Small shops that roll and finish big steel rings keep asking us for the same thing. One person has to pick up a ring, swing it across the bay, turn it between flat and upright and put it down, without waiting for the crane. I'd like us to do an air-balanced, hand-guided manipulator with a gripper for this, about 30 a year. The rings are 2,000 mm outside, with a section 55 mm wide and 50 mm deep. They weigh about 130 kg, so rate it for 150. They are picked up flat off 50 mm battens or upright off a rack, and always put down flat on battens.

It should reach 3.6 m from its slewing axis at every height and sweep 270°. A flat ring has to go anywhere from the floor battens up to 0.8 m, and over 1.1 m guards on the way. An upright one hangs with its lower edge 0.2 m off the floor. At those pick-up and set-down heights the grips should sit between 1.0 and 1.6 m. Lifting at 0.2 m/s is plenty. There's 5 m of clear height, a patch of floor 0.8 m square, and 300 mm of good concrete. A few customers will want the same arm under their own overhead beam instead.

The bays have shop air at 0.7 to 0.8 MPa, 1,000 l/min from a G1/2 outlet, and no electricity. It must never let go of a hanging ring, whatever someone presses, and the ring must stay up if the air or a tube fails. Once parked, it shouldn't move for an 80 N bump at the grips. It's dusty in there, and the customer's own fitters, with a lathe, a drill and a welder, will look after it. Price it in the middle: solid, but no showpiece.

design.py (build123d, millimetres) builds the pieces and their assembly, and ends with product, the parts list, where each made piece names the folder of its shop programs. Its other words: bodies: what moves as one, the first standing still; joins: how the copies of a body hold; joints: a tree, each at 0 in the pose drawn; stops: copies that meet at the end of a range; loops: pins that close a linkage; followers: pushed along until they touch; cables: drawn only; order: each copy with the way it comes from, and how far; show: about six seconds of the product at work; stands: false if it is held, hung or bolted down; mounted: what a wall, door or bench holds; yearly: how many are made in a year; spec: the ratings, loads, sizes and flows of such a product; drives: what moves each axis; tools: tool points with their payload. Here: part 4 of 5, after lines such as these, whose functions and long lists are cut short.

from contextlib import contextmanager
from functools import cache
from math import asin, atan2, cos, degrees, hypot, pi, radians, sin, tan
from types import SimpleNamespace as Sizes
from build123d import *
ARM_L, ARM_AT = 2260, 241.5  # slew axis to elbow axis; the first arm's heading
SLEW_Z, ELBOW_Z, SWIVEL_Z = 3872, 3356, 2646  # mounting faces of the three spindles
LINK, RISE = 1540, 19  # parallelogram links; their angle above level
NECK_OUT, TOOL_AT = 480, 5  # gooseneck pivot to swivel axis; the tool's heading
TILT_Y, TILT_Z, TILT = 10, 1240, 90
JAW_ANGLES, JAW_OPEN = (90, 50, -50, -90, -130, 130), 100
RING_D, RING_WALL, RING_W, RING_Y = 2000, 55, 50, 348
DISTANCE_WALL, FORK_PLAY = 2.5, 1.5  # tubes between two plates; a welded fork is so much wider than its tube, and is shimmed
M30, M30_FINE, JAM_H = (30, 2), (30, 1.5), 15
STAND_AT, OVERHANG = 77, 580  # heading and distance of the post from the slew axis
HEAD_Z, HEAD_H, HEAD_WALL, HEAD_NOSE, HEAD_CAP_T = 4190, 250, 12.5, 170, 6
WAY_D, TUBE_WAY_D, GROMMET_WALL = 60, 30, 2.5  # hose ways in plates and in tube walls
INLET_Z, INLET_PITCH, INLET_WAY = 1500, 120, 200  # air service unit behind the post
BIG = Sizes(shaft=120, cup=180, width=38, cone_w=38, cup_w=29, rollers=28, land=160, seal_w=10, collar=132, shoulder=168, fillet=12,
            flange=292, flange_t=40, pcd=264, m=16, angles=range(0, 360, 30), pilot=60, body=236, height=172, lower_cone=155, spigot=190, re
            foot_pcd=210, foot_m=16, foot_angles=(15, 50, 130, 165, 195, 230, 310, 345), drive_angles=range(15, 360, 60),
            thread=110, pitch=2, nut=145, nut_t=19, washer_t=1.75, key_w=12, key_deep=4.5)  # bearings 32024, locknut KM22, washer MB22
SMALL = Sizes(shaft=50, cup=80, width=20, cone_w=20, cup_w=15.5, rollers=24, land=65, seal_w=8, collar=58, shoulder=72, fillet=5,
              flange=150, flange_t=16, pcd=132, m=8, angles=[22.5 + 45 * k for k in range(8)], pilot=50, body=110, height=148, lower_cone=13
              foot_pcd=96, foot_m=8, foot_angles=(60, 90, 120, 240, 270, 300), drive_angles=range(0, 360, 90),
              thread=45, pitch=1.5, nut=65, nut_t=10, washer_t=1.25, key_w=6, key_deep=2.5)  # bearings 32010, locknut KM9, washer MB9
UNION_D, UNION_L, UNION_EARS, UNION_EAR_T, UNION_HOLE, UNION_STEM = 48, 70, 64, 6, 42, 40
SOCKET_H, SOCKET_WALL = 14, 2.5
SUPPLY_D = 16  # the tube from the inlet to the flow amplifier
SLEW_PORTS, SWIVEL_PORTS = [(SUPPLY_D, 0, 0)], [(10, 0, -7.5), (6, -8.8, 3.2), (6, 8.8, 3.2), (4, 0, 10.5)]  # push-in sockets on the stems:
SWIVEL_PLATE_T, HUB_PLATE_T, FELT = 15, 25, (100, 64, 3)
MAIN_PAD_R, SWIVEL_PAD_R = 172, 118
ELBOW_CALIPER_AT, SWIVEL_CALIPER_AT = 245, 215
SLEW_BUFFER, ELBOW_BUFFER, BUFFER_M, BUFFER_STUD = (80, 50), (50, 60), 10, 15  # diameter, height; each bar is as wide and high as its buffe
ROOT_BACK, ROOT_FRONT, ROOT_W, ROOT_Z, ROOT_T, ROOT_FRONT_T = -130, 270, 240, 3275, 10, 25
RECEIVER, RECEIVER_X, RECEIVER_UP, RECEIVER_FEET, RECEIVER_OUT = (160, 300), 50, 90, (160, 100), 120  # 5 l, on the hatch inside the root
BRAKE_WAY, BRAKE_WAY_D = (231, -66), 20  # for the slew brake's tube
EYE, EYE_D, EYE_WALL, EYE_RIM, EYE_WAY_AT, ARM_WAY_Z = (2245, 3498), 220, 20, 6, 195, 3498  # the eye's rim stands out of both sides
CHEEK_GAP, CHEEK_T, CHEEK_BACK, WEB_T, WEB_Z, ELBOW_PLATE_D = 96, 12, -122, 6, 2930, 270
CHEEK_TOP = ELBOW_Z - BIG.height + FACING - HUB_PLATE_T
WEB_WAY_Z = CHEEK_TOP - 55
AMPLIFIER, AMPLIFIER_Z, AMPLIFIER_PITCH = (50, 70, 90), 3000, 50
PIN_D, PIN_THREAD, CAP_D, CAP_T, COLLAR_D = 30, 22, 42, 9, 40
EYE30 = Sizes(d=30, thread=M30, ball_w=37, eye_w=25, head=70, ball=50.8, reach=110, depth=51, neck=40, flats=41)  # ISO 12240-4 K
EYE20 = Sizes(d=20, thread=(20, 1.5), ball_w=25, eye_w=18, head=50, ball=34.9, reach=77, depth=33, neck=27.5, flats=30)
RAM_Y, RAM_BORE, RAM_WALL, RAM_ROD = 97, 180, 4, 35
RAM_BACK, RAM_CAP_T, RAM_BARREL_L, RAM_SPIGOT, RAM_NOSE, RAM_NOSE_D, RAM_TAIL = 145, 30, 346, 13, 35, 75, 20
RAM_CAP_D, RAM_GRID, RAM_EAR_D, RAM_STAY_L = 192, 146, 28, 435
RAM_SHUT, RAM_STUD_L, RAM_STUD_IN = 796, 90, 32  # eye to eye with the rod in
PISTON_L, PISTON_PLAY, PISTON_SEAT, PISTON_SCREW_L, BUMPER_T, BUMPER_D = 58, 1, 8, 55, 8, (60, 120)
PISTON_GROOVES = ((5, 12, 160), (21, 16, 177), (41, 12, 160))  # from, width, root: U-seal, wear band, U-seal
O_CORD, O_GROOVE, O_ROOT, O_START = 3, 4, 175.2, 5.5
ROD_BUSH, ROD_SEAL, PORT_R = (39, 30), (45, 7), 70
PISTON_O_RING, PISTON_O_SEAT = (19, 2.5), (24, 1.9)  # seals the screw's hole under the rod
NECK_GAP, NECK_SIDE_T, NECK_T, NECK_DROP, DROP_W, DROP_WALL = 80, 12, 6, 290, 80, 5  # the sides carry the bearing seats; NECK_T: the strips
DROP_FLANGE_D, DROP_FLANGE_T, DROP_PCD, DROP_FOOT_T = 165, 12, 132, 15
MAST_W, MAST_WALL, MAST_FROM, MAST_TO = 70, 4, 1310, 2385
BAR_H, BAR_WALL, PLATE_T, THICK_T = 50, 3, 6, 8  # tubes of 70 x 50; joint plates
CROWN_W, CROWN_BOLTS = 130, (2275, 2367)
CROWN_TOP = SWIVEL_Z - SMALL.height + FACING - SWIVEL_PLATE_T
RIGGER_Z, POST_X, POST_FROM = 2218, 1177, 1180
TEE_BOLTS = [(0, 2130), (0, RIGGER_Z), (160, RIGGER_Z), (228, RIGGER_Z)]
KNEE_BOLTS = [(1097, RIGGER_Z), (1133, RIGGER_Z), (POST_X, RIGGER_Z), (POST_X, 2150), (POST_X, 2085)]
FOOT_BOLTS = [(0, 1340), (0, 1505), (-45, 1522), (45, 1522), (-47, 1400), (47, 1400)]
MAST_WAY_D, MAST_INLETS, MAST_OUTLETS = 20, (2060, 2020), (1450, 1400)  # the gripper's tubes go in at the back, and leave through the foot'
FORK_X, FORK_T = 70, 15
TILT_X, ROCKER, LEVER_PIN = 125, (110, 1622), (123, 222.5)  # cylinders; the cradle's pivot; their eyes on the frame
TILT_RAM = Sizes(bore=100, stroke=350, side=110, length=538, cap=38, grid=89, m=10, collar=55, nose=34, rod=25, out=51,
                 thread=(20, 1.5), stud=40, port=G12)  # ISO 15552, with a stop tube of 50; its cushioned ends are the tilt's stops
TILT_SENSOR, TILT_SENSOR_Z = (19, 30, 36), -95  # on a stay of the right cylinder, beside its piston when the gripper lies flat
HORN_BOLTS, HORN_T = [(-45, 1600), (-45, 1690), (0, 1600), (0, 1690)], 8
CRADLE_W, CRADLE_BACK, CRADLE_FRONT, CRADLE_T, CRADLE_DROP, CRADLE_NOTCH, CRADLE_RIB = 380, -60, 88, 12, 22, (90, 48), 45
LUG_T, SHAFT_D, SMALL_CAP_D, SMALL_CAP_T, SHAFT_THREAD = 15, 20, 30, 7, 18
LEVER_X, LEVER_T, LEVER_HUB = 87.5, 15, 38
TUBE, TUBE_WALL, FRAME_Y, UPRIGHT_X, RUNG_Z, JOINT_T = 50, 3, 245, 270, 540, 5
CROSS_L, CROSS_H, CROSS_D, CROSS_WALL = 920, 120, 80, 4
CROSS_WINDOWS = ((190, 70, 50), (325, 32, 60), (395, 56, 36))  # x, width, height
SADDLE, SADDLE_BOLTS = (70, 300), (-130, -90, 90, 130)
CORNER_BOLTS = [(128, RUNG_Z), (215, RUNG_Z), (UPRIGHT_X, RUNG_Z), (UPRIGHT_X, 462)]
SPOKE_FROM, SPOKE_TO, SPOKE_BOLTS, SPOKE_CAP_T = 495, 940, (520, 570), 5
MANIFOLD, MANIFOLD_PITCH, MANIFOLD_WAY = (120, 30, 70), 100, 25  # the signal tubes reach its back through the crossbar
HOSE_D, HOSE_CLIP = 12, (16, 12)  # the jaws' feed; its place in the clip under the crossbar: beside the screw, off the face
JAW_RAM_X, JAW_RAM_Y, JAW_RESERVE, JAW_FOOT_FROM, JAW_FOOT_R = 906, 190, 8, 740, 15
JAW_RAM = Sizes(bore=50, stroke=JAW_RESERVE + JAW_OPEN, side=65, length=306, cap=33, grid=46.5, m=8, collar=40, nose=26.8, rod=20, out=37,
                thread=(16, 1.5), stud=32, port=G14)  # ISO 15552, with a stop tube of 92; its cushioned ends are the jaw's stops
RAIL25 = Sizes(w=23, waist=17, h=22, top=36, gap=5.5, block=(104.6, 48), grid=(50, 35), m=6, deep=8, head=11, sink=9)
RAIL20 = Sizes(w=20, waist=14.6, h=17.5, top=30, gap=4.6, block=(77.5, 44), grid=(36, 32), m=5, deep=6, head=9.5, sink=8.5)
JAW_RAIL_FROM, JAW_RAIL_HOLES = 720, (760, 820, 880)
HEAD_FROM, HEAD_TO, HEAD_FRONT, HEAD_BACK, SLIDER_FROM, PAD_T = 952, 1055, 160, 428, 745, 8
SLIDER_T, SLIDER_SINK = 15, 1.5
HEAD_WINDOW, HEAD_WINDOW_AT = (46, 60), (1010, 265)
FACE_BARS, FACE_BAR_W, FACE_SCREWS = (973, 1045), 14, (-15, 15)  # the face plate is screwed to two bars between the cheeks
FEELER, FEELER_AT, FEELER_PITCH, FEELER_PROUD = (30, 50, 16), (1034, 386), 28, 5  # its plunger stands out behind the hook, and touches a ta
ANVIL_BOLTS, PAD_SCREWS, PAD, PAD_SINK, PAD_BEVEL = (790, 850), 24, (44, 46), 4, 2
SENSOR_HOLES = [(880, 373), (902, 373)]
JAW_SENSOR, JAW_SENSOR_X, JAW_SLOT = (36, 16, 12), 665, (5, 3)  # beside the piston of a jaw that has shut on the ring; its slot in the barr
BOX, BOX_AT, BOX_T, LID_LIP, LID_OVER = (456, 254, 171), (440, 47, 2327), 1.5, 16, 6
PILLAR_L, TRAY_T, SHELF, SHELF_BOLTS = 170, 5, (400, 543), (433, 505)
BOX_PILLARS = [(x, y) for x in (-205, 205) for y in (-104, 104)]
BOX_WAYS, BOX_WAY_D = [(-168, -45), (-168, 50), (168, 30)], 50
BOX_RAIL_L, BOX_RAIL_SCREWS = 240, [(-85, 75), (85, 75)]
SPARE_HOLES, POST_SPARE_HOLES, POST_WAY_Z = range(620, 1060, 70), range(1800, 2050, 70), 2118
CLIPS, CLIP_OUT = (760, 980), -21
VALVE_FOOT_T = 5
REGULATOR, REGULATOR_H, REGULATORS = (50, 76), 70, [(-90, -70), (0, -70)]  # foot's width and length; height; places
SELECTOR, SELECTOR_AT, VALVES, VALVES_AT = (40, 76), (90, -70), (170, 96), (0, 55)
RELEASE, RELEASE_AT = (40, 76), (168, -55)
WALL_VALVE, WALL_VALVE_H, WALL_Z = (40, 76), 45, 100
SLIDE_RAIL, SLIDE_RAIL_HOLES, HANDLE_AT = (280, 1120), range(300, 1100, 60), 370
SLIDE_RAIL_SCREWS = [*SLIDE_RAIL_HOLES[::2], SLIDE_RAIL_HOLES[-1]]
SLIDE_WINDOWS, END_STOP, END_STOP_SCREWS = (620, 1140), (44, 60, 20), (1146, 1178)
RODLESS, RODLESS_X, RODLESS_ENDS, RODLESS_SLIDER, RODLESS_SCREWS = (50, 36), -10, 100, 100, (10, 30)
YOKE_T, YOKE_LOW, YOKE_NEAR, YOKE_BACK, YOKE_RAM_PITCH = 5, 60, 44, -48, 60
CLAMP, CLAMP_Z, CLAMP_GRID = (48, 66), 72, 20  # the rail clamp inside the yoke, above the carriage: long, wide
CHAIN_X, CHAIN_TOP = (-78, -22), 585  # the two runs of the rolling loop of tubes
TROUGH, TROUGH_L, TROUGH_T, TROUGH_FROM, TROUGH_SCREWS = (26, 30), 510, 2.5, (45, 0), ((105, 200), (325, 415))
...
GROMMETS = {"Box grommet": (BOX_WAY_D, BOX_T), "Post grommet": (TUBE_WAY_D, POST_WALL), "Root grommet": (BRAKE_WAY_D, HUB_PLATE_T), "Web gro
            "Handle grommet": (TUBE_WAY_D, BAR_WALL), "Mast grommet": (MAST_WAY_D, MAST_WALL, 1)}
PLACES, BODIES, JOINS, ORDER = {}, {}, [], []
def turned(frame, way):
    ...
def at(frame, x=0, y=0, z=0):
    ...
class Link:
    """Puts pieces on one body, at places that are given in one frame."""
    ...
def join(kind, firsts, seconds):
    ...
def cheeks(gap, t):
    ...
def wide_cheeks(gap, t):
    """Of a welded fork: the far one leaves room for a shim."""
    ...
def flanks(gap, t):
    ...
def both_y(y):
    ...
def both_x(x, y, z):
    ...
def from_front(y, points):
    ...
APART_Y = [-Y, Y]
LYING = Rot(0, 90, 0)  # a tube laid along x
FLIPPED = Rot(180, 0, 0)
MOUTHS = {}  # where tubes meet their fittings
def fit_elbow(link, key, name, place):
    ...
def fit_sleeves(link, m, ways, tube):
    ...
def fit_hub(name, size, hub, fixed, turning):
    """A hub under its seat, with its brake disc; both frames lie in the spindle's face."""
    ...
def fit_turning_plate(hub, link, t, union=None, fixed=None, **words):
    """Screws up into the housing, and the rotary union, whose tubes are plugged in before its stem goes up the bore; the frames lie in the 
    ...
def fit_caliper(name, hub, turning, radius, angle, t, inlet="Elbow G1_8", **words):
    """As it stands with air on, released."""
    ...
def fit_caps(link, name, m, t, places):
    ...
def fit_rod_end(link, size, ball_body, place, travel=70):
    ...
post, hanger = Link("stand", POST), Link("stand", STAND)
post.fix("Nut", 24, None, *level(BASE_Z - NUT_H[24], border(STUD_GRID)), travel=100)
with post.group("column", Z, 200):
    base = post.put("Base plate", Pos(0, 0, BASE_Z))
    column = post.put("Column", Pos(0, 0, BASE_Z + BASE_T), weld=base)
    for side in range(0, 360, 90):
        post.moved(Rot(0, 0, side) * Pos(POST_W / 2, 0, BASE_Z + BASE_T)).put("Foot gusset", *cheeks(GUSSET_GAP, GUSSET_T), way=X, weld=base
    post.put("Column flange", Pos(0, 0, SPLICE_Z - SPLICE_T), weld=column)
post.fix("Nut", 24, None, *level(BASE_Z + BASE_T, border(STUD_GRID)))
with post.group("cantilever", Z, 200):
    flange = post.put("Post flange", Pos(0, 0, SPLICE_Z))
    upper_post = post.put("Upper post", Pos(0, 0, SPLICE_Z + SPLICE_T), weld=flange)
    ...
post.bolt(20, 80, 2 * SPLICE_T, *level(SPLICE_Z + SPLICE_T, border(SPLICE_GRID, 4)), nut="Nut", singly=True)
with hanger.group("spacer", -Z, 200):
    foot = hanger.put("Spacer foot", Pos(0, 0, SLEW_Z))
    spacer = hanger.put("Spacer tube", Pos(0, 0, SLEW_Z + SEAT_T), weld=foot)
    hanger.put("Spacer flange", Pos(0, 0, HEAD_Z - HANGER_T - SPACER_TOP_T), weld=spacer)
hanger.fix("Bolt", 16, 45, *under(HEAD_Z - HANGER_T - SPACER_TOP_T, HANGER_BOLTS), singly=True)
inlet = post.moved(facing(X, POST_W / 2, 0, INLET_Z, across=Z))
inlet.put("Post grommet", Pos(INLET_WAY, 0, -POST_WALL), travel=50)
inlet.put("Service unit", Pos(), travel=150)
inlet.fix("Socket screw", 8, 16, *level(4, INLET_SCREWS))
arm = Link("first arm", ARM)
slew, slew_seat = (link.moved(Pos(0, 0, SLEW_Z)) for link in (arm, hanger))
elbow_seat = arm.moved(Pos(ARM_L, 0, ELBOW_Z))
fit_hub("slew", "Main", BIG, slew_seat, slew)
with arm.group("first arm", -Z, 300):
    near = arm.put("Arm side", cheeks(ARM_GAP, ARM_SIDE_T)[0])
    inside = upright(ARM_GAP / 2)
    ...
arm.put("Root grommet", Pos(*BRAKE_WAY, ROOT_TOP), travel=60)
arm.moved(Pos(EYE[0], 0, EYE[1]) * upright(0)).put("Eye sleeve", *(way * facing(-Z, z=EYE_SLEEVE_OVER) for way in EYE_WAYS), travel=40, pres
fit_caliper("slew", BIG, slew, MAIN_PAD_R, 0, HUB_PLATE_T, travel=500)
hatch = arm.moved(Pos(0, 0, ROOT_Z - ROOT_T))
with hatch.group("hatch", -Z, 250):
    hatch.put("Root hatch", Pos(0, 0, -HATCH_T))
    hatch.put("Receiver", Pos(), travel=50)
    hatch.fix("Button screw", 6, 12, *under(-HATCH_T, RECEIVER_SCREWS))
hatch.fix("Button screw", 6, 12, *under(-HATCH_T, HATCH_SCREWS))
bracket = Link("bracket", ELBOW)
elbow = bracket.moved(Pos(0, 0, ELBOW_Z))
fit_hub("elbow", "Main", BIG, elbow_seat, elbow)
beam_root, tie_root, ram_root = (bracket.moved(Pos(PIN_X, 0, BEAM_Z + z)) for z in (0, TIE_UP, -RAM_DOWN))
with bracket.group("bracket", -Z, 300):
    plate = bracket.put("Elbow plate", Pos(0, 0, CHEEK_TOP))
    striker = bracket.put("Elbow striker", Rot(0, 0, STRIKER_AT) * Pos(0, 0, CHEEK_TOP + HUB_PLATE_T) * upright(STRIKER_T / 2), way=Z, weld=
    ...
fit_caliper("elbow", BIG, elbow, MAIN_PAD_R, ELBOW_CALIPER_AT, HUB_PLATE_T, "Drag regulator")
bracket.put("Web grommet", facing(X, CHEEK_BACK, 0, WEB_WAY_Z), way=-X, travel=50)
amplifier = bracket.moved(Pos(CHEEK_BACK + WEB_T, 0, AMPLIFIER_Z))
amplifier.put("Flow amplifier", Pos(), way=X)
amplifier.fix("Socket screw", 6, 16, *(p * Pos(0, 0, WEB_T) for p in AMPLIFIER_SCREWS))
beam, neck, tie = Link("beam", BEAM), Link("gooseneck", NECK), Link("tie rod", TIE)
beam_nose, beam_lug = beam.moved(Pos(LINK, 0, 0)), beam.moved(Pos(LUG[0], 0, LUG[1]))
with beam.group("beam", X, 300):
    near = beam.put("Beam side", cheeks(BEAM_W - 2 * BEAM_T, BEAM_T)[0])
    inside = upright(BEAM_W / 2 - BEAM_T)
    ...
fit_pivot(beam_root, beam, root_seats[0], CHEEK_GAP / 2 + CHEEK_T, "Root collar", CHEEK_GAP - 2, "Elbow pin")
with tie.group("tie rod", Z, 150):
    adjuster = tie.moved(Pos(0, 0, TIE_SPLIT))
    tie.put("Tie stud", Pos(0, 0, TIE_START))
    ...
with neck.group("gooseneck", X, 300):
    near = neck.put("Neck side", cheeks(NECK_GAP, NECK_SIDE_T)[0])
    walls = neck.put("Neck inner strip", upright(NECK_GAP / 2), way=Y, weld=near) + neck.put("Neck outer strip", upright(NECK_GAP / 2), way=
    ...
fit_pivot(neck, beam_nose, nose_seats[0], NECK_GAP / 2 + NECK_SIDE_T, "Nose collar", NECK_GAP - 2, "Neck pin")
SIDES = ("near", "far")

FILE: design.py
for side, frame, way in zip(SIDES, RAMS, APART_Y):
    barrel, rod = Link(f"{side} lift barrel", frame), Link(f"{side} lift rod", frame * Pos(0, 0, RAM_OUT))
    rear, front = barrel.moved(Pos(0, 0, RAM_BACK)), barrel.moved(Pos(0, 0, RAM_FRONT + RAM_CAP_T) * FLIPPED)
    piston = rod.moved(Pos(0, 0, PISTON_Z))
    o_seat = Pos(0, 0, RAM_CAP_T + O_START + O_GROOVE / 2)
    with barrel.group(f"{side} lift cylinder", way, 300):
        rear.put("Ram rear cap", Pos())
        rear.put("Cap O-ring", o_seat, travel=30)
        rear.put("Ram barrel", Pos(0, 0, RAM_CAP_T), travel=50)
        with piston.group(f"{side} piston", Z, RAM_BARREL_L):
            body = piston.put("Ram piston", Pos())
            piston.put("Piston seal", Pos(0, 0, PISTON_GROOVES[0][0] + 0.25), facing(-Z, z=sum(PISTON_GROOVES[2][:2]) - 0.25), way=[-Z, Z], travel=40)
            piston.put("Wear band", Pos(0, 0, PISTON_GROOVES[1][0] + 0.1), words={"in_place": "wound"})
            piston.put("Ram bumper", facing(-Z), Pos(0, 0, PISTON_L), travel=30, glue=body)
            piston.put("Piston O-ring", Pos(0, 0, PISTON_L - PISTON_SEAT - PISTON_O_SEAT[1] / 2), travel=30)
            rod.put("Ram rod", Pos(0, 0, RAM_ROD_Z), travel=40)
            piston.fix("Socket screw", 16, PISTON_SCREW_L, facing(-Z, z=20))
        with front.group(f"{side} front cap", -Z):
            cap = front.put("Ram front cap", Pos())
            front.put("Rod bush", Pos(0, 0, RAM_CAP_T + RAM_SPIGOT - ROD_BUSH[1] - 1), travel=50, press=cap)
            front.put("Rod seal", facing(-Z, z=ROD_SEAL[1] + 1 - RAM_NOSE), travel=30, press=cap)
            front.put("Cap O-ring", o_seat, travel=30)
        barrel.fix("Stud", 12, RAM_STAY_L, *level((RAM_BACK + RAM_FRONT + RAM_CAP_T + RAM_STAY_L) / 2, grid(RAM_GRID)))
        for end in (rear, front):
            end.fix("Nut", 12, None, *under(0, grid(RAM_GRID)))
        rear.put("Ram stud", facing(-Z, z=RAM_STUD_IN + 1 - RAM_TAIL), travel=60)
        rear.put("Jam nut M30", facing(-Z, z=-RAM_TAIL), travel=80)
        fit_rod_end(barrel, "Large", "bracket", FLIPPED)
        rod.put("Jam nut M30", Pos(0, 0, RAM_SHUT - EYE30.reach - JAM_H), travel=80)
        fit_rod_end(rod, "Large", "beam", Pos(0, 0, RAM_SHUT))
        fit_elbow(rear, f"{side} lift", "Holding valve", facing(X, RAM_CAP_D / 2, 0, RAM_CAP_T / 2, across=-Z))
        front.put("Silencer", RAM_PORT, travel=30)
for link in (ram_root, beam_lug):
    link.put("Ram pin", facing(-Y), travel=300)
    fit_caps(link, "Pin cap", 10, CAP_T, both_y(RAM_Y + EYE30.ball_w / 2))

# ---------------------------------------------------------------- drop tube and swivel
drop, mast = Link("gooseneck", DROP), Link("mast", MAST)
with drop.group("drop tube", -Z, 200):
    flange = drop.put("Drop flange", Pos(0, 0, DROP_TOP - DROP_FLANGE_T))
    tube = drop.put("Drop tube", Pos(0, 0, DROP_TOP - DROP_FLANGE_T - DROP_L), way=-Z, weld=flange)
    drop.put("Drop foot", Pos(0, 0, SWIVEL_Z), way=-Z, weld=tube)
drop.bolt(12, 40, 2 * DROP_FLANGE_T, *under(DROP_TOP - DROP_FLANGE_T, DROP_BOLTS), singly=True)
swivel, swivel_seat = (link.moved(Pos(0, 0, SWIVEL_Z)) for link in (mast, drop))
fit_hub("swivel", "Swivel", SMALL, swivel_seat, swivel)
with mast.group("crown", -Z, 200):
    plate = mast.put("Crown plate", Pos(0, 0, CROWN_TOP))
    mast.moved(Pos(FORK_PLAY / 2, 0, 0)).put("Crown cheek", *flanks(MAST_W + FORK_PLAY, THICK_T), way=-Z, weld=plate)
fit_turning_plate(SMALL, swivel, SWIVEL_PLATE_T, "Union", swivel_seat)
fit_caliper("swivel", SMALL, swivel, SWIVEL_PAD_R, SWIVEL_CALIPER_AT, SWIVEL_PLATE_T)

# ---------------------------------------------------------------- mast, cradle and tilt cylinders
THICK_GRIP, PLATE_GRIP = MAST_W + 2 * THICK_T, MAST_W + 2 * PLATE_T
SHIMMED = upright(MAST_W / 2 + FORK_PLAY)
with mast.group("mast tube", -Z, 400):
    fit_sleeves(mast.moved(Pos(0, 0, MAST_FROM)), 10, MAST_WAYS, mast.put("Mast", Pos(0, 0, MAST_FROM)))
mast.put("Crown shim", edgewise(MAST_W / 2), way=-Z, travel=150)
mast.bolt(10, 100, THICK_GRIP + FORK_PLAY, *(facing(X, THICK_GRIP / 2 + FORK_PLAY, 0, z) for z in CROWN_BOLTS))
with mast.group("mast foot", -Z):
    front_plate, back_plate = wide_cheeks(MAST_W, THICK_T)
    plate = mast.put("Foot front plate", front_plate)
    mast.put("Distance tube", *from_front(0, [(x, z) for x, z in FOOT_BOLTS if x]), way=Y, travel=80, weld=plate)
    fork = mast.put("Fork cheek", *flanks(2 * FORK_X, FORK_T), way=Y, weld=plate)
    mast.put("Foot back plate", back_plate, way=Y, weld=fork)
    join("press", mast.put("Tilt bush", *both_x(FORK_X + FORK_T, TILT_Y, TILT_Z), travel=30), fork)
mast.put("Foot shim", SHIMMED, way=Z, travel=250)
mast.bolt(10, 100, THICK_GRIP + FORK_PLAY, *from_front(-THICK_GRIP / 2, FOOT_BOLTS))
mast.put("Mast grommet", *(way * Pos(0, 0, -MAST_WALL) for way in MAST_TUBE_WAYS), travel=30)
# The horns are bored as a pair, and their bolts are tightened with the rocker pin in place.
with mast.group("horn", -X, 150):
    horns = mast.put("Cradle horn", flanks(MAST_W, HORN_T)[0])
    mast.put("Distance tube", *(facing(X, 0, y, z) for y, z in HORN_BOLTS if y), travel=80, weld=horns)
horns += mast.put("Cradle horn", flanks(MAST_W, HORN_T)[1], way=X, travel=150)
join("press", mast.put("Rocker bush", *both_x(MAST_W / 2 + HORN_T, *ROCKER), travel=30), horns)
mast.bolt(10, 100, THICK_GRIP, *(facing(X, THICK_GRIP / 2, y, z) for y, z in HORN_BOLTS))
cradle = Link("cradle", CRADLE)
with cradle.group("cradle", Y, 300):
    plate = cradle.put("Cradle plate", Pos(0, 0, -CRADLE_DROP - CRADLE_T))
    cradle.put("Cradle lug", *flanks(CRADLE_NOTCH[0], LUG_T), way=Z, weld=plate)
    cradle.put("Cradle rib", Pos(0, 0, -CRADLE_DROP) * upright(CRADLE_FRONT - 6), way=Z, weld=plate)
cradle.put("Rocker pin", facing(X), travel=200)
fit_caps(cradle, "Shaft cap", 8, SMALL_CAP_T, both_x(ROCKER_PIN_L / 2, 0, 0))
TILT_OUT = TILT_REACH - CRADLE_DROP - TILT_RAM.out - 10 - EYE20.reach
HANDS = ("left", "right")
for hand, x in zip(HANDS, (-TILT_X, TILT_X)):
    barrel = cradle.moved(facing(-Z, x, 0, -CRADLE_DROP, across=Y * x))
    rod = Link(f"{hand} tilt rod", barrel.frame * Pos(0, 0, TILT_OUT))
    unit = barrel.add("Tilt cylinder", Pos()) + rod.add("Tilt piston rod", Pos())
    if hand == "right":
        tilt_sensor = barrel.moved(TILT_SENSOR_SEAT)
        unit += tilt_sensor.add("Tilt sensor", Pos())
    barrel.step(unit, -Z, 120)
    barrel.fix("Socket screw", 10, 25, *level(CRADLE_T, grid(TILT_RAM.grid)))
    rod.fix("Thin nut", 20, 1.5, Pos(0, 0, TILT_RAM.out))
    fit_rod_end(rod, "Small", "gripper", Pos(0, 0, TILT_RAM.out + 10 + EYE20.reach))
    for end, name, port, turn in zip(("rod", "cap"), ("Holding valve", "Elbow G1_2"), ports(TILT_RAM), (0, 180)):
        fit_elbow(barrel, f"{hand} tilt {end}", name, port * Rot(0, 0, turn))

# ---------------------------------------------------------------- outrigger and control box
for tube, place, ways, plates, bolts in (("Outrigger", Pos(OUTRIGGER_FROM, 0, RIGGER_Z) * LYING, OUTRIGGER_WAYS, "Tee plate", TEE_BOLTS),
                                         ("Handle post", Pos(POST_X, 0, POST_FROM), POST_WAYS, "Knee plate", KNEE_BOLTS),
                                         ("Slide tube", SLIDE_ON_MAST, SLIDE_WAYS, "Outrider plate", OUTRIDER_BOLTS)):
    with mast.group(tube.lower(), X, 400):
        fit_sleeves(mast.moved(place), 10, ways, mast.put(tube, place))
    if bolts is OUTRIDER_BOLTS:
        with mast.group("outrider", -Y, 150):
            plate = mast.put(plates, cheeks(MAST_W, PLATE_T)[0])
            mast.put("Distance tube", *from_front(0, BESIDE_POST), way=Y, travel=80, weld=plate)
        mast.put(plates, cheeks(MAST_W, PLATE_T)[1], way=Y, travel=100)
    else:
        mast.put(plates, *cheeks(MAST_W, PLATE_T), way=APART_Y, travel=100)
    mast.bolt(10, 100, PLATE_GRIP, *from_front(-PLATE_GRIP / 2, bolts))
mast.put("Handle grommet", facing(X, POST_X - BAR_H / 2, 0, POST_WAY_Z), way=-X, travel=20)
clips = [facing(-Z, x, CLIP_OUT, RIGGER_Z - BAR_H / 2, across=-X) for x in CLIPS]
mast.put("Tube clip", *clips, travel=30)
mast.fix("Socket screw", 3, 6, *(place * Pos(0, 0, 2) for place in clips))
box = mast.moved(Pos(*BOX_AT))
with mast.group("shelf", Z, 150):
    shelf = box.put("Box shelf", Pos(0, 0, -TRAY_T))
    mast.put("Shelf cheek", *wide_cheeks(MAST_W, PLATE_T), way=-Z, weld=shelf)
mast.put("Shelf shim", SHIMMED, way=-Z, travel=80)
mast.bolt(10, 100, PLATE_GRIP + FORK_PLAY, *from_front(-PLATE_GRIP / 2, [(x, RIGGER_Z) for x in SHELF_BOLTS]))
box.put("Control box", Pos())
box.put("Box grommet", *level(0, BOX_WAYS), travel=200)
box.put("Box pillar", *level(BOX_T, BOX_PILLARS), travel=200)
box.fix("Lock nut", 6, None, *under(-TRAY_T, BOX_PILLARS), travel=15, singly=True)
box.put("Box rail", facing(Y, y=BOX_T - BOX[1] / 2, z=BOX_RAIL_SCREWS[0][1]), way=Z, travel=200)
box.fix("Button screw", 6, 12, *from_front(-BOX[1] / 2, BOX_RAIL_SCREWS))
box.fix("Lock nut", 6, None, *(facing(Y, x, BOX_T + 1 - BOX[1] / 2, z) for x, z in BOX_RAIL_SCREWS), travel=15)
box.put("Pressure regulator", *level(BOX_T, REGULATORS), travel=200)
box.put("Selector valve", Pos(*SELECTOR_AT, BOX_T), travel=200)
box.put("Valve bank", Pos(*VALVES_AT, BOX_T), travel=200)
box.fix("Socket screw", 5, 12, *level(BOX_T + VALVE_FOOT_T, VALVE_HOLES))
box.put("Release block", Pos(*RELEASE_AT, BOX_T), travel=200)
box.fix("Socket screw", 5, 16, *level(BOX_T + VALVE_FOOT_T, RELEASE_HOLES))
box.fix("Nut", 5, None, *under(0, RELEASE_HOLES), travel=15)
for name, seat in WALL_SEATS.items():
    box.put(name, seat, way=Z, travel=150)
box.fix("Button screw", 5, 16, *(hole * facing(-Z, z=-BOX_T) for hole in WALL_HOLES))
box.fix("Nut", 5, None, *(hole * Pos(0, 0, VALVE_FOOT_T) for hole in WALL_HOLES), travel=15)
LID_TOP = 2 * BOX_T + PILLAR_L
box.put("Box lid", facing(-Z, z=LID_TOP), way=Z, travel=100)
box.fix("Button screw", 6, 12, *level(LID_TOP, BOX_PILLARS))

# ---------------------------------------------------------------- gripper
gripper = Link("gripper", FRAME)
FRAME_MID, JOINT_GRIP = FRAME_Y + TUBE / 2, TUBE + 2 * JOINT_T
JOINT_PLATES = [Pos(0, FRAME_MID, 0) * p for p in cheeks(TUBE, JOINT_T)]
QUARTERS = [Pos(0, FRAME_MID, 0) * turn * Pos(0, -FRAME_MID, 0) for turn in (Rot(), Rot(0, 180, 0), Rot(0, 0, 180), FLIPPED)]


def fit_joint(name, turn, bolts):
    """A pair of plates on the frame's faces."""
    gripper.moved(turn).put(name, *JOINT_PLATES, way=APART_Y, travel=150)
    points = [(turn * Pos(x, 0, z)).position for x, z in bolts]
    gripper.bolt(8, 75, JOINT_GRIP, *from_front(FRAME_Y - JOINT_T, [(p.X, p.Z) for p in points]))

def fit_pad(link, place):
    link.put("Jaw pad", place, travel=14)
    link.fix("Button screw", 5, 10, *(place * p for p in level(PAD_T - PAD_SINK, PAD_HOLES)))


def fit_jaw(k, frame):
    fixed, jaw = Link("gripper", frame), Link(f"jaw {k}", frame)
    ram, seat = facing(X, JAW_RAM_X, JAW_RAM_Y), facing(Y, y=FRAME_Y + TUBE)
    with fixed.group(f"jaw {k}", X, 300):
        tube = fixed.moved(Pos(SPOKE_FROM, FRAME_MID, 0) * LYING)
        spoke = tube.put("Spoke", Pos())
        fixed.put("Spoke stop", edgewise(SPOKE_TO), travel=50, weld=spoke)
        fit_sleeves(tube, 8, SPOKE_WAYS, spoke)
        fit_sleeves(tube, 6, SPOKE_RAIL_WAYS, spoke)
        with fixed.group(f"jaw {k} cylinder", -Y, 100):
            fixed.put("Jaw foot", Pos())
            barrel = fixed.add("Jaw cylinder", ram) + fixed.add("Sensor cover", ram) + fixed.add("Jaw sensor", ram * Pos(0, 0, JAW_SENSOR_X - JAW_RAM_X))
            fixed.step(barrel + jaw.add("Jaw piston rod", ram * Pos(0, 0, JAW_RESERVE)), -X, 300)
            fixed.fix("Socket screw", 8, 20, *JAW_SCREWS)
            for end, port, turn in zip(("rod", "cap"), ports(JAW_RAM), (130, 0)):
                fit_elbow(fixed, f"jaw {k} {end}", "Elbow G1_4", ram * port * Rot(0, 0, turn))
        block = jaw.add("Jaw carriage", seat * Pos(JAW_BLOCK_X, 0, 0))
        fixed.step(fixed.add("Jaw rail", seat) + block, Y, 100)
        heads = [seat * Pos(x, 0, RAIL25.h - RAIL25.sink) for x in JAW_RAIL_HOLES]
        fixed.fix("Socket screw", 6, 70, heads[2])
        fixed.fix("Socket screw", 6, 70, *heads[:2], words={"aside": {block[0]: turned(frame, X * JAW_OPEN)}})
        jaw.put("Rod collar", ram * Pos(0, 0, JAW_RAM.out + JAW_RESERVE), travel=60)
        with jaw.group(f"jaw {k} head", X, 400):
            slider = jaw.put("Jaw slider", upright(SLIDER_Y + SLIDER_T))
            web = jaw.put("Jaw rod plate", edgewise(ROD_PLATE_X), way=-Y, weld=slider)
            sides = jaw.put("Jaw cheek", Pos(0, 0, -HEAD_W / 2 - PLATE_T), Pos(0, 0, HEAD_W / 2), way=[-Z, Z], weld=slider + web)
            jaw.put("Jaw pad plate", facing(X, RING_D / 2 + PAD_T, PAD_Y), travel=100, weld=sides)
            jaw.put("Jaw bar", *(Pos(x, 0, 0) * upright(HEAD_FRONT + THICK_T) for x in FACE_BARS), travel=50, weld=sides)
            fit_pad(jaw, facing(-X, RING_D / 2 + PAD_T, PAD_Y))
        jaw.fix("Countersunk screw", 6, 20, *(facing(Y, x, SLIDER_Y + SLIDER_T - SLIDER_SINK, z) for x, z in JAW_BLOCK_SCREWS))
        jaw.fix("Washer", 16, None, facing(X, ROD_PLATE_X + THICK_T, JAW_RAM_Y), travel=120)
        jaw.fix("Nut", 16, 1.5, facing(X, ROD_PLATE_X + THICK_T + 3, JAW_RAM_Y), travel=120)
        jaw.put("Jaw face plate", upright(HEAD_FRONT), travel=50)
        jaw.fix("Button screw", 5, 12, *from_front(HEAD_FRONT - PLATE_T, FACE_HOLES))
        jaw.put("Landing feeler", Pos(0, 0, -HEAD_W / 2), way=X, travel=60)
        jaw.fix("Socket screw", 4, 16, *under(-HEAD_W / 2 - PLATE_T, FEELER_HOLES))
        with fixed.group(f"anvil {k}", Y, 200):
            anvil = fixed.moved(Pos(0, 0, -FORK_PLAY / 2))
            plate = anvil.put("Anvil pad plate", facing(-X, ANVIL_X, PAD_Y))
            fixed.put("Anvil cheek", Pos(0, 0, -TUBE / 2 - FORK_PLAY - PLATE_T), Pos(0, 0, TUBE / 2), way=[-Z, Z], weld=plate)
            fit_pad(anvil, facing(X, ANVIL_X, PAD_Y))
        fixed.put("Anvil shim", Pos(0, 0, -TUBE / 2 - FORK_PLAY), way=Y, travel=200)
        outside = TUBE / 2 + PLATE_T
        fixed.bolt(8, 75, 2 * outside + FORK_PLAY, facing(-Z, ANVIL_BOLTS[1], FRAME_MID, -outside - FORK_PLAY))
        fixed.fix("Bolt", 8, 75, facing(-Z, ANVIL_BOLTS[0], FRAME_MID, -outside - FORK_PLAY))
        fixed.put("Star knob", Pos(ANVIL_BOLTS[0], FRAME_MID, outside), travel=30)
        if k == 1:
            fixed.put("Ring sensor", Pos(0, 0, outside), travel=40)
            fixed.fix("Socket screw", 4, 20, *level(outside + 16, SENSOR_HOLES))


with gripper.group("gripper", Y):
    crossbar = gripper.moved(Pos(0, CROSS_Y + CROSS_D / 2, 0))
    bar = crossbar.put("Crossbar", Pos())
    crossbar.put("Crossbar cap", *both_x(CROSS_L / 2, 0, 0), weld=bar)
    gripper.put("Tilt lever", *flanks(2 * LEVER_X, LEVER_T), way=-Y, weld=bar)
    gripper.put("Saddle", *(Pos(s * UPRIGHT_X, 0, 0) * upright(FRAME_Y) for s in (-1, 1)), way=Y, weld=bar)
    gripper.put("Crossbar cover", *(Pos(s * CROSS_WINDOWS[0][0], 0, 0) * upright(CROSS_Y) for s in (-1, 1)))
    gripper.fix("Socket screw", 4, 10, *from_front(CROSS_Y - JOINT_T, COVER_SCREWS))
    crossbar.put("Hose clip", HOSE_CLIP_SEAT, travel=30)
    crossbar.fix("Socket screw", 4, 10, HOSE_CLIP_SEAT * Pos(0, 0, 2))
    manifold = gripper.moved(facing(Y, y=CROSS_Y + CROSS_D))
    manifold.put("Manifold", Pos())
    manifold.fix("Socket screw", 4, 35, *level(MANIFOLD[1], [(-MANIFOLD_PITCH / 2, 0), (MANIFOLD_PITCH / 2, 0)]))
    for x in (-UPRIGHT_X, UPRIGHT_X):
        tube = gripper.moved(Pos(x, FRAME_MID, -UPRIGHT_END))
        with tube.group(f"upright {x:+}", Y, 400):
            fit_sleeves(tube, 8, UPRIGHT_WAYS, tube.put("Frame upright", Pos()))
        gripper.put("Saddle", Pos(x, 0, 0) * upright(FRAME_Y + TUBE + PLATE_T), way=Y)
        gripper.bolt(8, 75, TUBE + 2 * PLATE_T, *from_front(FRAME_Y - PLATE_T, [(x, z) for z in SADDLE_BOLTS]))
    for k, turn in enumerate(QUARTERS, 1):
        tube = gripper.moved(turn * Pos(RUNG_FROM, FRAME_MID, RUNG_Z) * LYING)
        with tube.group(f"rung {k}", -X, 400):
            fit_sleeves(tube, 8, RUNG_WAYS, tube.put("Frame rung", Pos()))
        fit_joint("Corner plate", turn, CORNER_BOLTS)
    for k, frame in enumerate(JAWS, 1):
        fit_jaw(k, frame)
    for turn in QUARTERS:
        fit_joint("Brace plate", turn, BRACE_HOLES)
    for turn in QUARTERS[:2]:
        fit_joint("Splice plate", turn, SPLICE_HOLES)
gripper.put("Tilt pin", facing(X, 0, TILT_Y), travel=500)
fit_caps(gripper, "Pin cap", 10, CAP_T, both_x(TILT_PIN_L / 2, TILT_Y, 0))
gripper.put("Lever collar", *both_x(LEVER_X + LEVER_T, *LEVER_PIN), way=-Y, travel=300)
gripper.put("Lever shaft", facing(X, 0, *LEVER_PIN), travel=400)
fit_caps(gripper, "Shaft cap", 8, SMALL_CAP_T, both_x(LEVER_SHAFT_L / 2, *LEVER_PIN))

# ---------------------------------------------------------------- handle
slide, handle, console = Link("mast", SLIDE), Link("handle", SLIDE * Pos(0, 0, HANDLE_AT)), Link("handle", PANEL)
rail_seat = facing(X, BAR_H / 2, across=Z)
block = handle.add("Handle carriage", rail_seat)
slide.step(slide.add("Handle rail", rail_seat) + block, X, 100)
slide.fix("Socket screw", 5, 16, *(rail_seat * Pos(z, 0, RAIL20.h - RAIL20.sink) for z in SLIDE_RAIL_SCREWS))
clamp = handle.put("Rail clamp", rail_seat * Pos(CLAMP_Z, 0, 0), way=Z, travel=SLIDE_RAIL[1] - HANDLE_AT)
slide.put("End stop", rail_seat, travel=50)
slide.fix("Socket screw", 5, 25, *(rail_seat * Pos(z, 0, END_STOP[2]) for z in END_STOP_SCREWS))
rodless = slide.moved(Pos(RODLESS_X, MAST_W / 2, 0))
slide.step(rodless.add("Rodless cylinder", Pos()) + handle.add("Rodless slider", Pos(RODLESS_X, MAST_W / 2, 0)), Y, 100)
rodless.fix("Socket screw", 5, 30, *(facing(Y, 0, RODLESS[1] - 11, z) for z in RODLESS_HOLES))
for end, port in zip(("up", "down"), RODLESS_PORTS):
    fit_elbow(rodless, f"handle {end}", "Elbow G1_8", port)
handle.put("Handle yoke", Pos(), way=X, travel=200)
handle.fix("Socket screw", 5, 10, *(facing(X, YOKE_X + YOKE_T, y, z) for z, y in grid(*RAIL20.grid)), *YOKE_RAM_SCREWS)
handle.fix("Countersunk screw", 5, 12, *CLAMP_SCREWS)
chain_side = Pos(0, TROUGH_Y, 0)
fixed_run, moving_run = slide.moved(chain_side), Link("handle", SLIDE * chain_side)
fixed_run.put("Trough spacer", *(facing(Y, CHAIN_X[0], 0, z) for z in TROUGH_SCREWS[0]), way=-Y, travel=50)
for link, name, x, start, screws, length in zip((fixed_run, moving_run), ("Fixed trough", "Moving trough"), CHAIN_X, TROUGH_FROM, TROUGH_SCREWS, (16, 8)):
    link.put(name, Pos(x, 0, start), way=-Y, travel=100)
    link.fix("Button screw", 5, length, *(facing(-Y, x, -TROUGH_T, z) for z in screws), travel=60)
DEPTH = CONSOLE_BACK_T + CONSOLE_D
CONSOLE_HALF, CONSOLE_LOW = CONSOLE[-1]
GRIPS = [facing(s * X, s * CONSOLE_HALF, *GRIP_AT, across=Vector(0, 0.8, 0.6)) * Rot(0, -GRIP_BEND, 0) for s in (-1, 1)]
with console.group("console", Z, 200):
    back = console.put("Console back", Pos())
    hood = console.put("Console hood", Pos(0, 0, CONSOLE_BACK_T), weld=back)
    floor = console.put("Console floor", Pos(0, 0, DEPTH - CONSOLE_D / 2) * upright(CONSOLE_LOW + CONSOLE_FLOOR_T), weld=back + hood)
    console.put("Console guard", Pos(0, CONSOLE_LOW, DEPTH - CONSOLE_D / 2), way=-Y, weld=floor)
    stubs = console.put("Grip tube", *GRIPS, weld=hood)
    join("press", console.put("Grip", *GRIPS, travel=150), stubs)
console.put("Handle grommet", facing(Y, 0, CONSOLE_LOW, DEPTH - CONSOLE_D / 2), way=-Y, travel=20)
console.fix("Socket screw", 5, 10, *level(CONSOLE_BACK_T, CONSOLE_SCREWS), travel=80)
console.put("Console pillar", *level(CONSOLE_BACK_T, CONSOLE_PILLARS), travel=80)
with console.group("console face", Z, 100):
    console.put("Console face", Pos(0, 0, DEPTH))
    for name, places in (("Hand valve", SELECTORS), ("Park selector", [PARK_AT]), ("Release button", RELEASES), ("Stop button", [STOP_AT]), ("Gauge", [GAUGE_AT])):
        console.put(name, *level(DEPTH + CONSOLE_T, places), travel=60)
    console.put("Panel nut", *under(DEPTH, [*BUTTONS, STOP_AT, GAUGE_AT]), travel=60)
console.fix("Button screw", 5, 10, *level(DEPTH + CONSOLE_T, CONSOLE_PILLARS))
gripper.put("Work ring", facing(Y, y=RING_Y), words={"aside": {copy: turned(frame, X * JAW_OPEN) for k, frame in enumerate(JAWS, 1) for copy in BODIES[f"jaw {k}"]}})


# ================================================================ air tubes
TUBES = []


def via(link, x, y, z, *way):
    return [link.body, at(link.frame, x, y, z), turned(link.frame, Vector(*way).normalized())]


def into(key):
    return via(MOUTHS[key], 0, 0, 0, -X)


def out_of(key):
    return via(MOUTHS[key], 0, 0, 0, X)


def run(d, *through, colour="black"):
    TUBES.append({"d": d, "finish": f"{colour} plastic", "through": list(through)})


def along_arm(y):
    """From the root's front wall, through the eye, and down the elbow's spindle."""
    inward = -Vector(*polar(1, EYE_WAY_AT))
    x, z, _ = Vector(*EYE) - inward * (EYE_D / 2 - EYE_WALL)
    return [via(arm, ROOT_FRONT, y, ARM_WAY_Z, X), via(arm, 1500, y, 3470, X), via(arm, x, y, z, inward.X, 0, inward.Y),
            via(arm, ARM_L, y, EYE[1] - EYE_D / 2 + EYE_WALL, -Z), via(arm, ARM_L, y, CHEEK_TOP + 20, -Z)]


DEEP, WIDE, HIGH = AMPLIFIER
run(SUPPLY_D, via(inlet, 0, 48, 42, Y), via(inlet, 70, 110, 70, X), via(inlet, 190, 50, 90, 0.3, -1, -0.3), via(inlet, INLET_WAY, 0, 0, -Z), via(post, 0, 0, INLET_Z + INLET_WAY + 110, Z),
    via(post, 0, 0, HEAD_Z + 20, Z), via(hanger, OVERHANG - 110, 0, HEAD_Z + HEAD_H / 2, -X), via(hanger, 110, 0, HEAD_Z + HEAD_H / 2, -X), via(hanger, 0, 0, HEAD_Z + 20, -Z),
    via(hanger, 0, 0, ROOT_TOP + UNION_STEM + SOCKET_H, -Z), colour="blue")
RECEIVER_TOP = RECEIVER_UP + RECEIVER[0] / 2 + 5
run(SUPPLY_D, via(arm, 0, 0, ROOT_TOP - UNION_L, -Z), via(hatch, 0, 0, RECEIVER_TOP, -Z))
run(SUPPLY_D, via(hatch, RECEIVER_OUT, 0, RECEIVER_TOP, Z), via(arm, RECEIVER_OUT + 60, -3.5, ARM_WAY_Z, X), *along_arm(-3.5), via(amplifier, DEEP - 12, 0, HIGH / 2, -Z))
run(6, out_of("slew brake"), via(arm, *BRAKE_WAY, ROOT_TOP + HUB_PLATE_T, -Z), via(arm, *BRAKE_WAY, ROOT_TOP - 20, -Z), via(arm, 205, -15, ARM_WAY_Z + 50, 0, 0.5, -1),
    *along_arm(8), via(amplifier, DEEP - 12, 22, HIGH / 2, -Z))
run(6, via(amplifier, DEEP - 18, -20, HIGH / 2, Z), via(bracket, CHEEK_BACK + WEB_T, -4, WEB_WAY_Z, -X), via(bracket, CHEEK_BACK - 70, -80, CHEEK_TOP, 0, -0.5, 1), into("elbow brake"))
for side, s, sag in zip(SIDES, (-1, 1), (0, 25)):
    run(10, via(amplifier, 20, 15 * s, -HIGH / 2, -Z), via(bracket, -112, 25 * s, 2800, -0.2, 0, -1), via(bracket, -70 + 2 * sag, 45 * s, 2672 - sag, 1, 0.3 * s, -0.45), into(f"{side} lift"))
    for use, y in (("pilot", 18), ("gauge", 12))[:1 + (s < 0)]:  # tied beside it: the holding valve's pilot, and the lift's pressure back
        run(4, via(amplifier, 10, y * s, -HIGH / 2, -Z), via(bracket, -122, (y + 10) * s, 2800, -0.2, 0, -1), via(bracket, -74 + 2 * sag, (y + 30) * s, 2663 - sag, 1, 0.3 * s, -0.45),
            into(f"{side} lift {use}"))
for (d, *down), y in zip(SWIVEL_PORTS, (-12, 2, 12, 21)):  # supply, lift pilot, run line, lift's pressure
    run(d, via(amplifier, DEEP, y, HIGH / 2 - 8, X), via(beam, -25, y, 45, X), via(beam, 30, y, 46, X), via(beam, LINK - 60, y, 42, X), via(beam, LINK + 20, y, 42, X),
        via(neck, 190, y, 98, X), via(neck, 395, y, -10, 0.65, 0, -0.75), via(neck, NECK_OUT + down[0], down[1], 30 - NECK_DROP, -Z),
        via(drop, *down, CROWN_TOP + UNION_STEM + SOCKET_H, -Z))

WAY_IN, WAY_DOWN, WAY_OUT = (box.moved(Pos(*way, 0)) for way in BOX_WAYS)
BANK = box.moved(Pos(*VALVES_AT, BOX_T))
CUT_OFF, TRIP, TILT_REGULATOR = (box.moved(seat) for seat in WALL_SEATS.values())
(EMPTY_X, ROW_Y), (LOADED_X, _), HALF = *REGULATORS, REGULATOR[0] / 2
for d, side, way, *inside in ((10, 0, (-5, 0), via(box, EMPTY_X - HALF, ROW_Y + 15, 58, X)),  # supply, lift pilot, run line, lift's pressure
                              (6, 9, (-14, 0), via(box, -110, -32, 125, X), via(box, 35, -50, 125, X), via(box, *SELECTOR_AT, BOX_T + 55, -Z)),
                              (6, -9, (4, 0), via(box, -150, -10, 95, 0.5, 0.7, 0.5), via(box, -100, 15, 120, X), via(box, 100, 40, 115, X), via(TRIP, 0, -10, WALL_VALVE_H, -Z)),
                              (4, 17, (-14, 9), via(box, -115, -24, 135, X), via(box, 110, -40, 130, X), via(box, *RELEASE_AT, BOX_T + 55, -Z))):
    run(d, via(mast, side, -(UNION_D ** 2 / 4 - side ** 2) ** 0.5, CROWN_TOP - 40, -Y), via(mast, side, -82, CROWN_TOP - 105, -Z), via(mast, 70 + side / 5, -60, RIGGER_Z + 58 + side, 1, 0.5, -0.2),
        via(WAY_IN, -70, 0, side - 60, X), via(WAY_IN, *way, 3, Z), *inside)
run(10, via(box, EMPTY_X + HALF, ROW_Y, 58, X), via(box, LOADED_X - HALF, ROW_Y, 58, X))
run(10, via(box, LOADED_X + HALF, ROW_Y + 8, 64, X), via(box, 70, -17, 64, Y), via(BANK, 70, 14 - VALVES[1] / 2, 64 - BOX_T, Y))
run(6, via(BANK, 60, 0, 75, Z), via(box, 95, VALVES_AT[1], 104, X), via(TRIP, 0, 10, WALL_VALVE_H, -Z))  # the run line, from its valve to the trip
run(4, via(BANK, 72, -25, 75, Z), via(box, 110, -5, 108, 1, -1, 0), via(CUT_OFF, 10, -10, WALL_VALVE_H, -Z))  # ring gripped, to the cut-off valve
run(4, via(CUT_OFF, -10, -10, WALL_VALVE_H, Z), via(box, 130, -60, 105, -1, 0, -0.3), via(box, SELECTOR_AT[0] + 12, SELECTOR_AT[1], BOX_T + 55, -Z))  # and on: loaded pressure
run(4, via(box, RELEASE_AT[0] - 10, RELEASE_AT[1] + 10, BOX_T + 55, Z), via(CUT_OFF, 0, 10, WALL_VALVE_H, -Z))  # release: shuts the cut-off valve
run(10, via(BANK, -60, 15, 75, Z), via(box, -120, 65, 160, -X), via(TILT_REGULATOR, 0, REGULATOR[1] / 2 - 14, 48, -Y))  # to the tilt's cap sides
run(4, via(box, RELEASE_AT[0] - RELEASE[0] / 2, SELECTOR_AT[1], 40, -X), via(box, SELECTOR_AT[0] + SELECTOR[0] / 2, SELECTOR_AT[1], 40, -X))  # release: empty pressure
for y, z in ((-38, 15), (-38, 25), (-45, 35), (-38, 45)):  # flat and no head landed; the buttons and the gauge; ring at rest: open the jaws; jaws open
    run(4, via(box, RELEASE_AT[0] - RELEASE[0] / 2, y, z, -X), via(box, 100, -12, z, -1, 1, 0), via(BANK, 78, 14 - VALVES[1] / 2, z, Y))
run(6, via(mast, -UNION_D / 2, 0, CROWN_TOP - 50, -X), via(mast, -100, 0, CROWN_TOP - 50, -X), via(mast, -180, -25, CROWN_TOP + 10, -0.3, -0.3, 1), into("swivel brake"))
for (x0, y0), (x1, y1), rise in ((REGULATORS[0], SELECTOR_AT, 85), (REGULATORS[1], SELECTOR_AT, 60)):
    run(6, via(box, x0, y0 + 24, 30, Y), via(box, (x0 + x1) / 2, y0 + rise, 30, X), via(box, x1 + (rise - 72) / 2, y1 + 24, 30, -Y))

for k, (hand, s, end) in enumerate((hand, s, end) for hand, s in zip(HANDS, (-1, 1)) for end in ("rod", "cap")):
    x, y = polar(12.5, {"rod": 45, "cap": 135}[end] * s)
    source = via(BANK, -VALVES[0] / 2, y - 5, 58 - x, -X) if end == "rod" else via(WAY_DOWN, x, y, WALL_Z - REGULATOR[1] / 2 + 14, -Z)
    start = [source, via(WAY_DOWN, x, y, -5, -Z)]
    across = [via(mast, 170, 108 + 12 * k, RIGGER_Z + 15, -X), via(mast, -170, 108 + 12 * k, RIGGER_Z + 15, -X)] * (s < 0)
    if end == "rod":
        run(10, *start, *across, via(mast, 232 * s, 118, 2080, -Z), into(f"{hand} tilt rod"))
        beside = [via(mast, 170, 114 + 12 * k, RIGGER_Z + 24, -X), via(mast, -170, 114 + 12 * k, RIGGER_Z + 24, -X)] * (s < 0)
        run(4, via(BANK, -VALVES[0] / 2, -5 - 17 * s, 58, -X), via(WAY_DOWN, 0, -17 * s, -5, -Z), *beside, via(mast, 244 * s, 124, 2080, -Z), into(f"{hand} tilt rod pilot"))
    else:
        run(10, *start, *across, via(mast, 290 * s, 80, 2090, -Z), via(cradle, 245 * s, 0, 370, -s, 0, 0), into(f"{hand} tilt cap"))
MANIFOLD_Y = CROSS_Y + CROSS_D + MANIFOLD[1] / 2
CROSS_MID, LANE = CROSS_Y + CROSS_D / 2, 18  # LANE: the mast's corners, past its sleeves


def down_mast(k, way_x):
    """From the box, in at the mast's back, down one of its corners and out through the foot's slot."""
    x, inlet_z, outlet_z, half = (LANE, -LANE)[k], MAST_INLETS[k], MAST_OUTLETS[k], MAST_W / 2
    return [via(BANK, -VALVES[0] / 2, -5, 58 - way_x, -X), via(WAY_DOWN, way_x, 0, -5, -Z), via(mast, 190, 80 + 12 * k, RIGGER_Z + 5, -X), via(mast, 60, 82 + 12 * k, RIGGER_Z - 15, -1, 0, -0.5),
            via(mast, 0, 85 + 12 * k, inlet_z + 55, -Z), via(mast, 0, half - 2, inlet_z, -Y), via(mast, x, -LANE, inlet_z - 55, -Z), via(mast, x, -LANE, HORN_BOLTS[0][1] - 10, -Z),
            via(mast, x, LANE, FOOT_BOLTS[1][1], -Z), via(mast, 0, 2 - half, outlet_z, -Y), via(mast, 0, -half - THICK_T, outlet_z, -Y)]


# Jaws shut and jaws open: two tubes, drawn as one, simplified. They hang from the slot, under the tilt pin, to the clip: the loop is longest as drawn, and 130 slacker when flat.
run(HOSE_D, *down_mast(0, 0), via(mast, -12, -92, MAST_OUTLETS[0] - 55, -Z), via(mast, -20, -85, TILT_Z + 10, -Z),
    via(gripper, 0, CROSS_MID - 10, -CROSS_H / 2 - HOSE_CLIP[1], Y), via(gripper, 0, CROSS_MID + 18, -CROSS_H / 2 - HOSE_CLIP[1], Y), via(gripper, 0, MANIFOLD_Y, -MANIFOLD[2] / 2, Z))
# Ring gripped and no head landed: a twin tube, drawn as one, simplified. It crosses the tilt's axis beside the foot, and goes into the crossbar through the cover's slot.
run(8, *down_mast(1, 17), via(mast, 45, -80, MAST_OUTLETS[1] - 50, 1, 0, -1), via(mast, 140, -72, TILT_Z + 35, 1, 0.2, -0.5), via(mast, 185, -25, TILT_Z + 10, 0.2, 1, -0.2),
    via(gripper, CROSS_WINDOWS[0][0], CROSS_Y + CROSS_WALL, 0, Y), via(gripper, 150, CROSS_MID, 0, -X), via(gripper, MANIFOLD_WAY + 40, CROSS_MID, 0, -X), via(gripper, MANIFOLD_WAY, CROSS_Y + CROSS_D, 0, Y))
# To the tilt's position valve, and back: a twin tube, drawn as one
run(4, via(BANK, -VALVES[0] / 2, -5, 72, -X), via(WAY_DOWN, -17, 0, -5, -Z), via(mast, 238, 135, 2080, -Z), via(tilt_sensor, TILT_SENSOR[0] / 2, -15, -TILT_SENSOR[2] / 2, Z))
for k, (frame, lane) in enumerate(zip(JAWS, (2, 0, 0, 2, 0, 0)), 1):
    spoke = Link("gripper", frame)
    sx, _, sz = (1 if v > 0 else -1 for v in at(FRAME.inverse() * frame, SPOKE_FROM, 0, TUBE))
    for n, end in enumerate(("cap", "rod"), lane):
        loop = [via(MOUTHS[f"jaw {k} rod"], 45, 0, 45, 0, 0.3, 1), via(spoke, JAW_RAM_X - 40, JAW_RAM_Y + 10, 125, -X), via(spoke, 680, JAW_RAM_Y + 25, 66, -X)] * (end == "rod")
        rung = [via(gripper, 160 * sx, 215 + 7 * n, 470 * sz, sx, 0, -0.3 * sz)] * bool(lane)
        run(6, out_of(f"jaw {k} {end}"), *loop, via(spoke, 535, JAW_RAM_Y + 12 + 7 * (n - lane), 52, -X), *rung, via(gripper, 228 * sx, 225 + 7 * n, 250 * sz, -sz * Z),
            via(gripper, 215 * sx, 252 + 7 * n, 95 * sz, -0.3 * sx, 0, -sz), via(gripper, MANIFOLD[0] / 2 * sx, MANIFOLD_Y - 4 + 8 * (n % 2), (12 + 7 * lane) * sz, -sx * X))
    # To the jaw's sensor, and back: a twin tube, drawn as one
    run(4, via(spoke, JAW_SENSOR_X - 8, JAW_RAM_Y, JAW_FLANK + JAW_SENSOR[2], Z), via(spoke, 615, JAW_RAM_Y + 10, 74, -X), via(spoke, 535, JAW_RAM_Y + 16, 60, -X),
        *[via(gripper, 160 * sx, 222, 470 * sz, sx, 0, -0.3 * sz)] * bool(lane), via(gripper, 220 * sx, 228 + 7 * lane, 250 * sz, -sz * Z),
        via(gripper, 207 * sx, 255 + 7 * lane, 98 * sz, -0.3 * sx, 0, -sz), via(gripper, MANIFOLD[0] / 2 * sx, MANIFOLD_Y - 9 + 9 * lane, 19 * sz, -sx * X))
    # To the head's feeler, and back: a twin tube, drawn as one, simplified. It loops out of the head's end, and from the cheek's window to the spoke.
    head, (x, y), side = Link(f"jaw {k}", frame), HEAD_WINDOW_AT, -HEAD_W / 2
    run(4, via(head, FEELER_AT[0] + FEELER[0] / 2, FEELER_HOLES[0][1], side + FEELER[2] / 2, X), via(head, HEAD_TO + 50, 325, -5, -Y), via(head, HEAD_TO - 10, y + 10, 0, -X),
        via(head, x, y, side - PLATE_T, -Z), via(head, x + 15, y - 10, -90, 0.5, 0, -1), via(spoke, 860, JAW_RAM_Y + 25, -62, -1, 0, 0.5), via(spoke, 760, JAW_RAM_Y + 20, -44, -X),
        via(spoke, 535, JAW_RAM_Y + 16, -44, -X), *[via(gripper, 160 * sx, 208, 470 * sz, sx, 0, -0.3 * sz)] * bool(lane), via(gripper, 213 * sx, 222 + 7 * lane, 250 * sz, -sz * Z),
        via(gripper, 200 * sx, 255 + 7 * lane, 101 * sz, -0.3 * sx, 0, -sz), via(gripper, MANIFOLD[0] / 2 * sx, MANIFOLD_Y - 9 + 9 * lane, 31 * sz, -sx * X))
for y in (0, 5):  # to the ring sensor, and back
    run(4, via(Link("gripper", JAWS[0]), SENSOR_HOLES[0][0] - 8, SENSOR_HOLES[0][1] + y, TUBE / 2 + PLATE_T + 8, -X), via(gripper, -60, 335 + y, 600, -0.2, 0, -1), via(gripper, -225, 300 + y, 380, -Z),
        via(gripper, -215, 300 + y, 90, 0.3, 0, -1), via(gripper, y - 25, MANIFOLD_Y + MANIFOLD[1] / 2, -y, -Y))

LOOP_R, LOOP_X, LOOP_Y = (CHAIN_X[1] - CHAIN_X[0]) / 2, sum(CHAIN_X) / 2, -TROUGH[1] / 2
# To the console: twelve pilot tubes in an energy chain, drawn as three bundles in a rolling loop
for k in (-1, 0, 1):
    y, r = 6.6 * k, LOOP_R + 6.2 * k
    loop = [via(fixed_run, LOOP_X - r * cos(a), LOOP_Y, CHAIN_TOP + r * sin(a), sin(a), 0, cos(a)) for a in (n * pi / 4 for n in range(5))]
    run(6, via(BANK, VALVES[0] / 2, y - 25, 58, X), via(WAY_OUT, 0, y - 5, -5, -Z), via(mast, 630, y + 62, RIGGER_Z - 5, 0.4, -0.2, -0.9), via(mast, 695, y + 22, RIGGER_Z - 41, 1, -0.6, 0),
        *(via(mast, x, y, RIGGER_Z - BAR_H / 2 - 6, X) for x in CLIPS), via(mast, 1090, y, RIGGER_Z - 45, 1, 0, -0.4), via(mast, POST_X - BAR_H / 2 + 1, y, POST_WAY_Z + 3, 1, 0, -0.95),
        via(mast, POST_X - 15, y, POST_WAY_Z - 24, -Z), via(mast, POST_X - 15, y, POST_FROM, -Z), via(mast, 1232, y - 32, 1078 - y, 1, -0.4, 0), via(fixed_run, LOOP_X - r, LOOP_Y, TROUGH_FROM[0], Z), *loop,
        via(moving_run, LOOP_X + r, LOOP_Y, TROUGH_FROM[1], -Z), via(moving_run, 45, 12, -55 + y, 1, 0.35, 0), via(console, 0, -300, DEPTH - 10 - y, 0, 1, 0.1),
        via(console, 0, CONSOLE_LOW - GUARD_LEG - GUARD_R, DEPTH - y, Y), via(console, 0, CONSOLE_LOW - 10, DEPTH - CONSOLE_D / 2 - y, 0, 1, -0.2), via(console, 0, STOP_AT[1] - 10, DEPTH - CONSOLE_D / 2 - y, Y))
# From both outlets of the slide's selector to the rail clamp: a twin tube, drawn as one
run(4, via(console, 8, STOP_AT[1] - 10, DEPTH - CONSOLE_D / 2, -Y), via(console, 8, -YOKE_LOW, DEPTH - CONSOLE_D / 2, -Y), via(console, 18, -YOKE_LOW - 28, 8, 0.3, 0, -1),
    via(handle, YOKE_X - 13, 28, -YOKE_LOW, Z), via(handle, YOKE_X - 13, 28, CLAMP_Z - CLAMP[0] / 2, Z))
for end, y in (("down", 72), ("up", 80)):
    lead = [via(MOUTHS["handle down"], -10, 20, 0, -X), via(MOUTHS["handle up"], 300, 0, 0, -X)] * (end == "up")
    run(6, via(BANK, VALVES[0] / 2, y - 86, 58, X), via(WAY_OUT, 0, y - 63, -5, -Z), via(mast, 720, y - 20, RIGGER_Z, X), via(mast, 1000, y - 20, RIGGER_Z, X), via(mast, 1140, y, RIGGER_Z + 12, X), *lead, into(f"handle {end}"))


def copies(piece, name):
    return [place * piece for place in PLACES[name]]


if __name__ == "__main__":
    assembly = Compound(children=[
        *copies(stud(24, 150), "Stud M24x150"),  # Stud M24x150
        *copies(nut(24, NUT_H[24]), "Nut M24"),  # Nut M24
        *copies(make_base_plate(), "Base plate"),  # Base plate
        *copies(make_column(), "Column"),  # Column
        *copies(make_foot_gusset(), "Foot gusset"),  # Foot gusset
        *copies(make_column_flange(), "Column flange"),  # Column flange
        *copies(make_column_flange(), "Post flange"),  # Post flange
        *copies(make_upper_post(), "Upper post"),  # Upper post
        *copies(make_cantilever(), "Cantilever"),  # Cantilever
        *copies(make_head_gusset(), "Head gusset"),  # Head gusset
        *copies(make_slew_stop(), "Slew stop"),  # Slew stop
        *copies(make_cantilever_cap(), "Cantilever cap"),  # Cantilever cap
        *copies(make_cantilever_back(), "Cantilever back"),  # Cantilever back
        *copies(make_hanger_plate(), "Hanger plate"),  # Hanger plate
        *copies(hexagon_bolt(20, 80), "Bolt M20x80"),  # Bolt M20x80
        *copies(nut(20, NUT_H[20]), "Nut M20"),  # Nut M20
        *copies(make_blanking_plug(), "Blanking plug"),  # Blanking plug
        *copies(stop_buffer(*SLEW_BUFFER), "Slew buffer"),  # Slew buffer
        *copies(make_spacer_foot(), "Spacer foot"),  # Spacer foot
        *copies(make_spacer_tube(), "Spacer tube"),  # Spacer tube
        *copies(make_spacer_flange(), "Spacer flange"),  # Spacer flange
        *copies(hexagon_bolt(16, 45), "Bolt M16x45"),  # Bolt M16x45
        *copies(grommet(*GROMMETS["Post grommet"]), "Post grommet"),  # Post grommet
        *copies(make_service_unit(), "Service unit"),  # Service unit
        *copies(socket_screw(8, 16), "Socket screw M8x16"),  # Socket screw M8x16
        *copies(make_main_housing(), "Main housing"),  # Main housing
        *copies(taper_cup(BIG), "Main bearing cup"),  # Main bearing cup
        *copies(taper_cone(BIG), "Main bearing cone"),  # Main bearing cone
        *copies(lip_seal(BIG.land - 1, BIG.cup + 0.4, BIG.seal_w), "Main seal"),  # Main seal
        *copies(make_main_seal_ring(), "Main seal ring"),  # Main seal ring
        *copies(make_main_spindle(), "Main spindle"),  # Main spindle
        *copies(tab_washer(BIG), "Main tab washer"),  # Main tab washer
        *copies(slotted_nut(BIG), "Main locknut"),  # Main locknut
        *copies(make_main_disc(), "Main disc"),  # Main disc
        *copies(socket_screw(16, 60), "Socket screw M16x60"),  # Socket screw M16x60
        *copies(make_drive_screw(), "Drive screw"),  # Drive screw
        *copies(make_grease_nipple(), "Grease nipple"),  # Grease nipple
        *copies(make_arm_side(), "Arm side"),  # Arm side
        *copies(make_arm_low_strip(), "Arm low strip"),  # Arm low strip
        *copies(make_arm_top_strip(), "Arm top strip"),  # Arm top strip
        *copies(make_arm_eye(), "Arm eye"),  # Arm eye
        *copies(make_arm_pad(), "Arm pad"),  # Arm pad
        *copies(make_elbow_stop(), "Elbow stop"),  # Elbow stop
        *copies(make_root_front(), "Root front"),  # Root front
        *copies(make_root_cheek(), "Root cheek"),  # Root cheek
        *copies(make_root_rib(), "Root rib"),  # Root rib
        *copies(make_root_back(), "Root back"),  # Root back
        *copies(make_root_top(), "Root top"),  # Root top
        *copies(make_root_floor(), "Root floor"),  # Root floor
        *copies(grommet(*GROMMETS["Root grommet"]), "Root grommet"),  # Root grommet
        *copies(ring(1.03 * TUBE_WAY_D, TUBE_WAY_D - 2 * GROMMET_WALL, EYE_SLEEVE_L), "Eye sleeve"),  # Eye sleeve
        *copies(socket_screw(16, 50), "Socket screw M16x50"),  # Socket screw M16x50
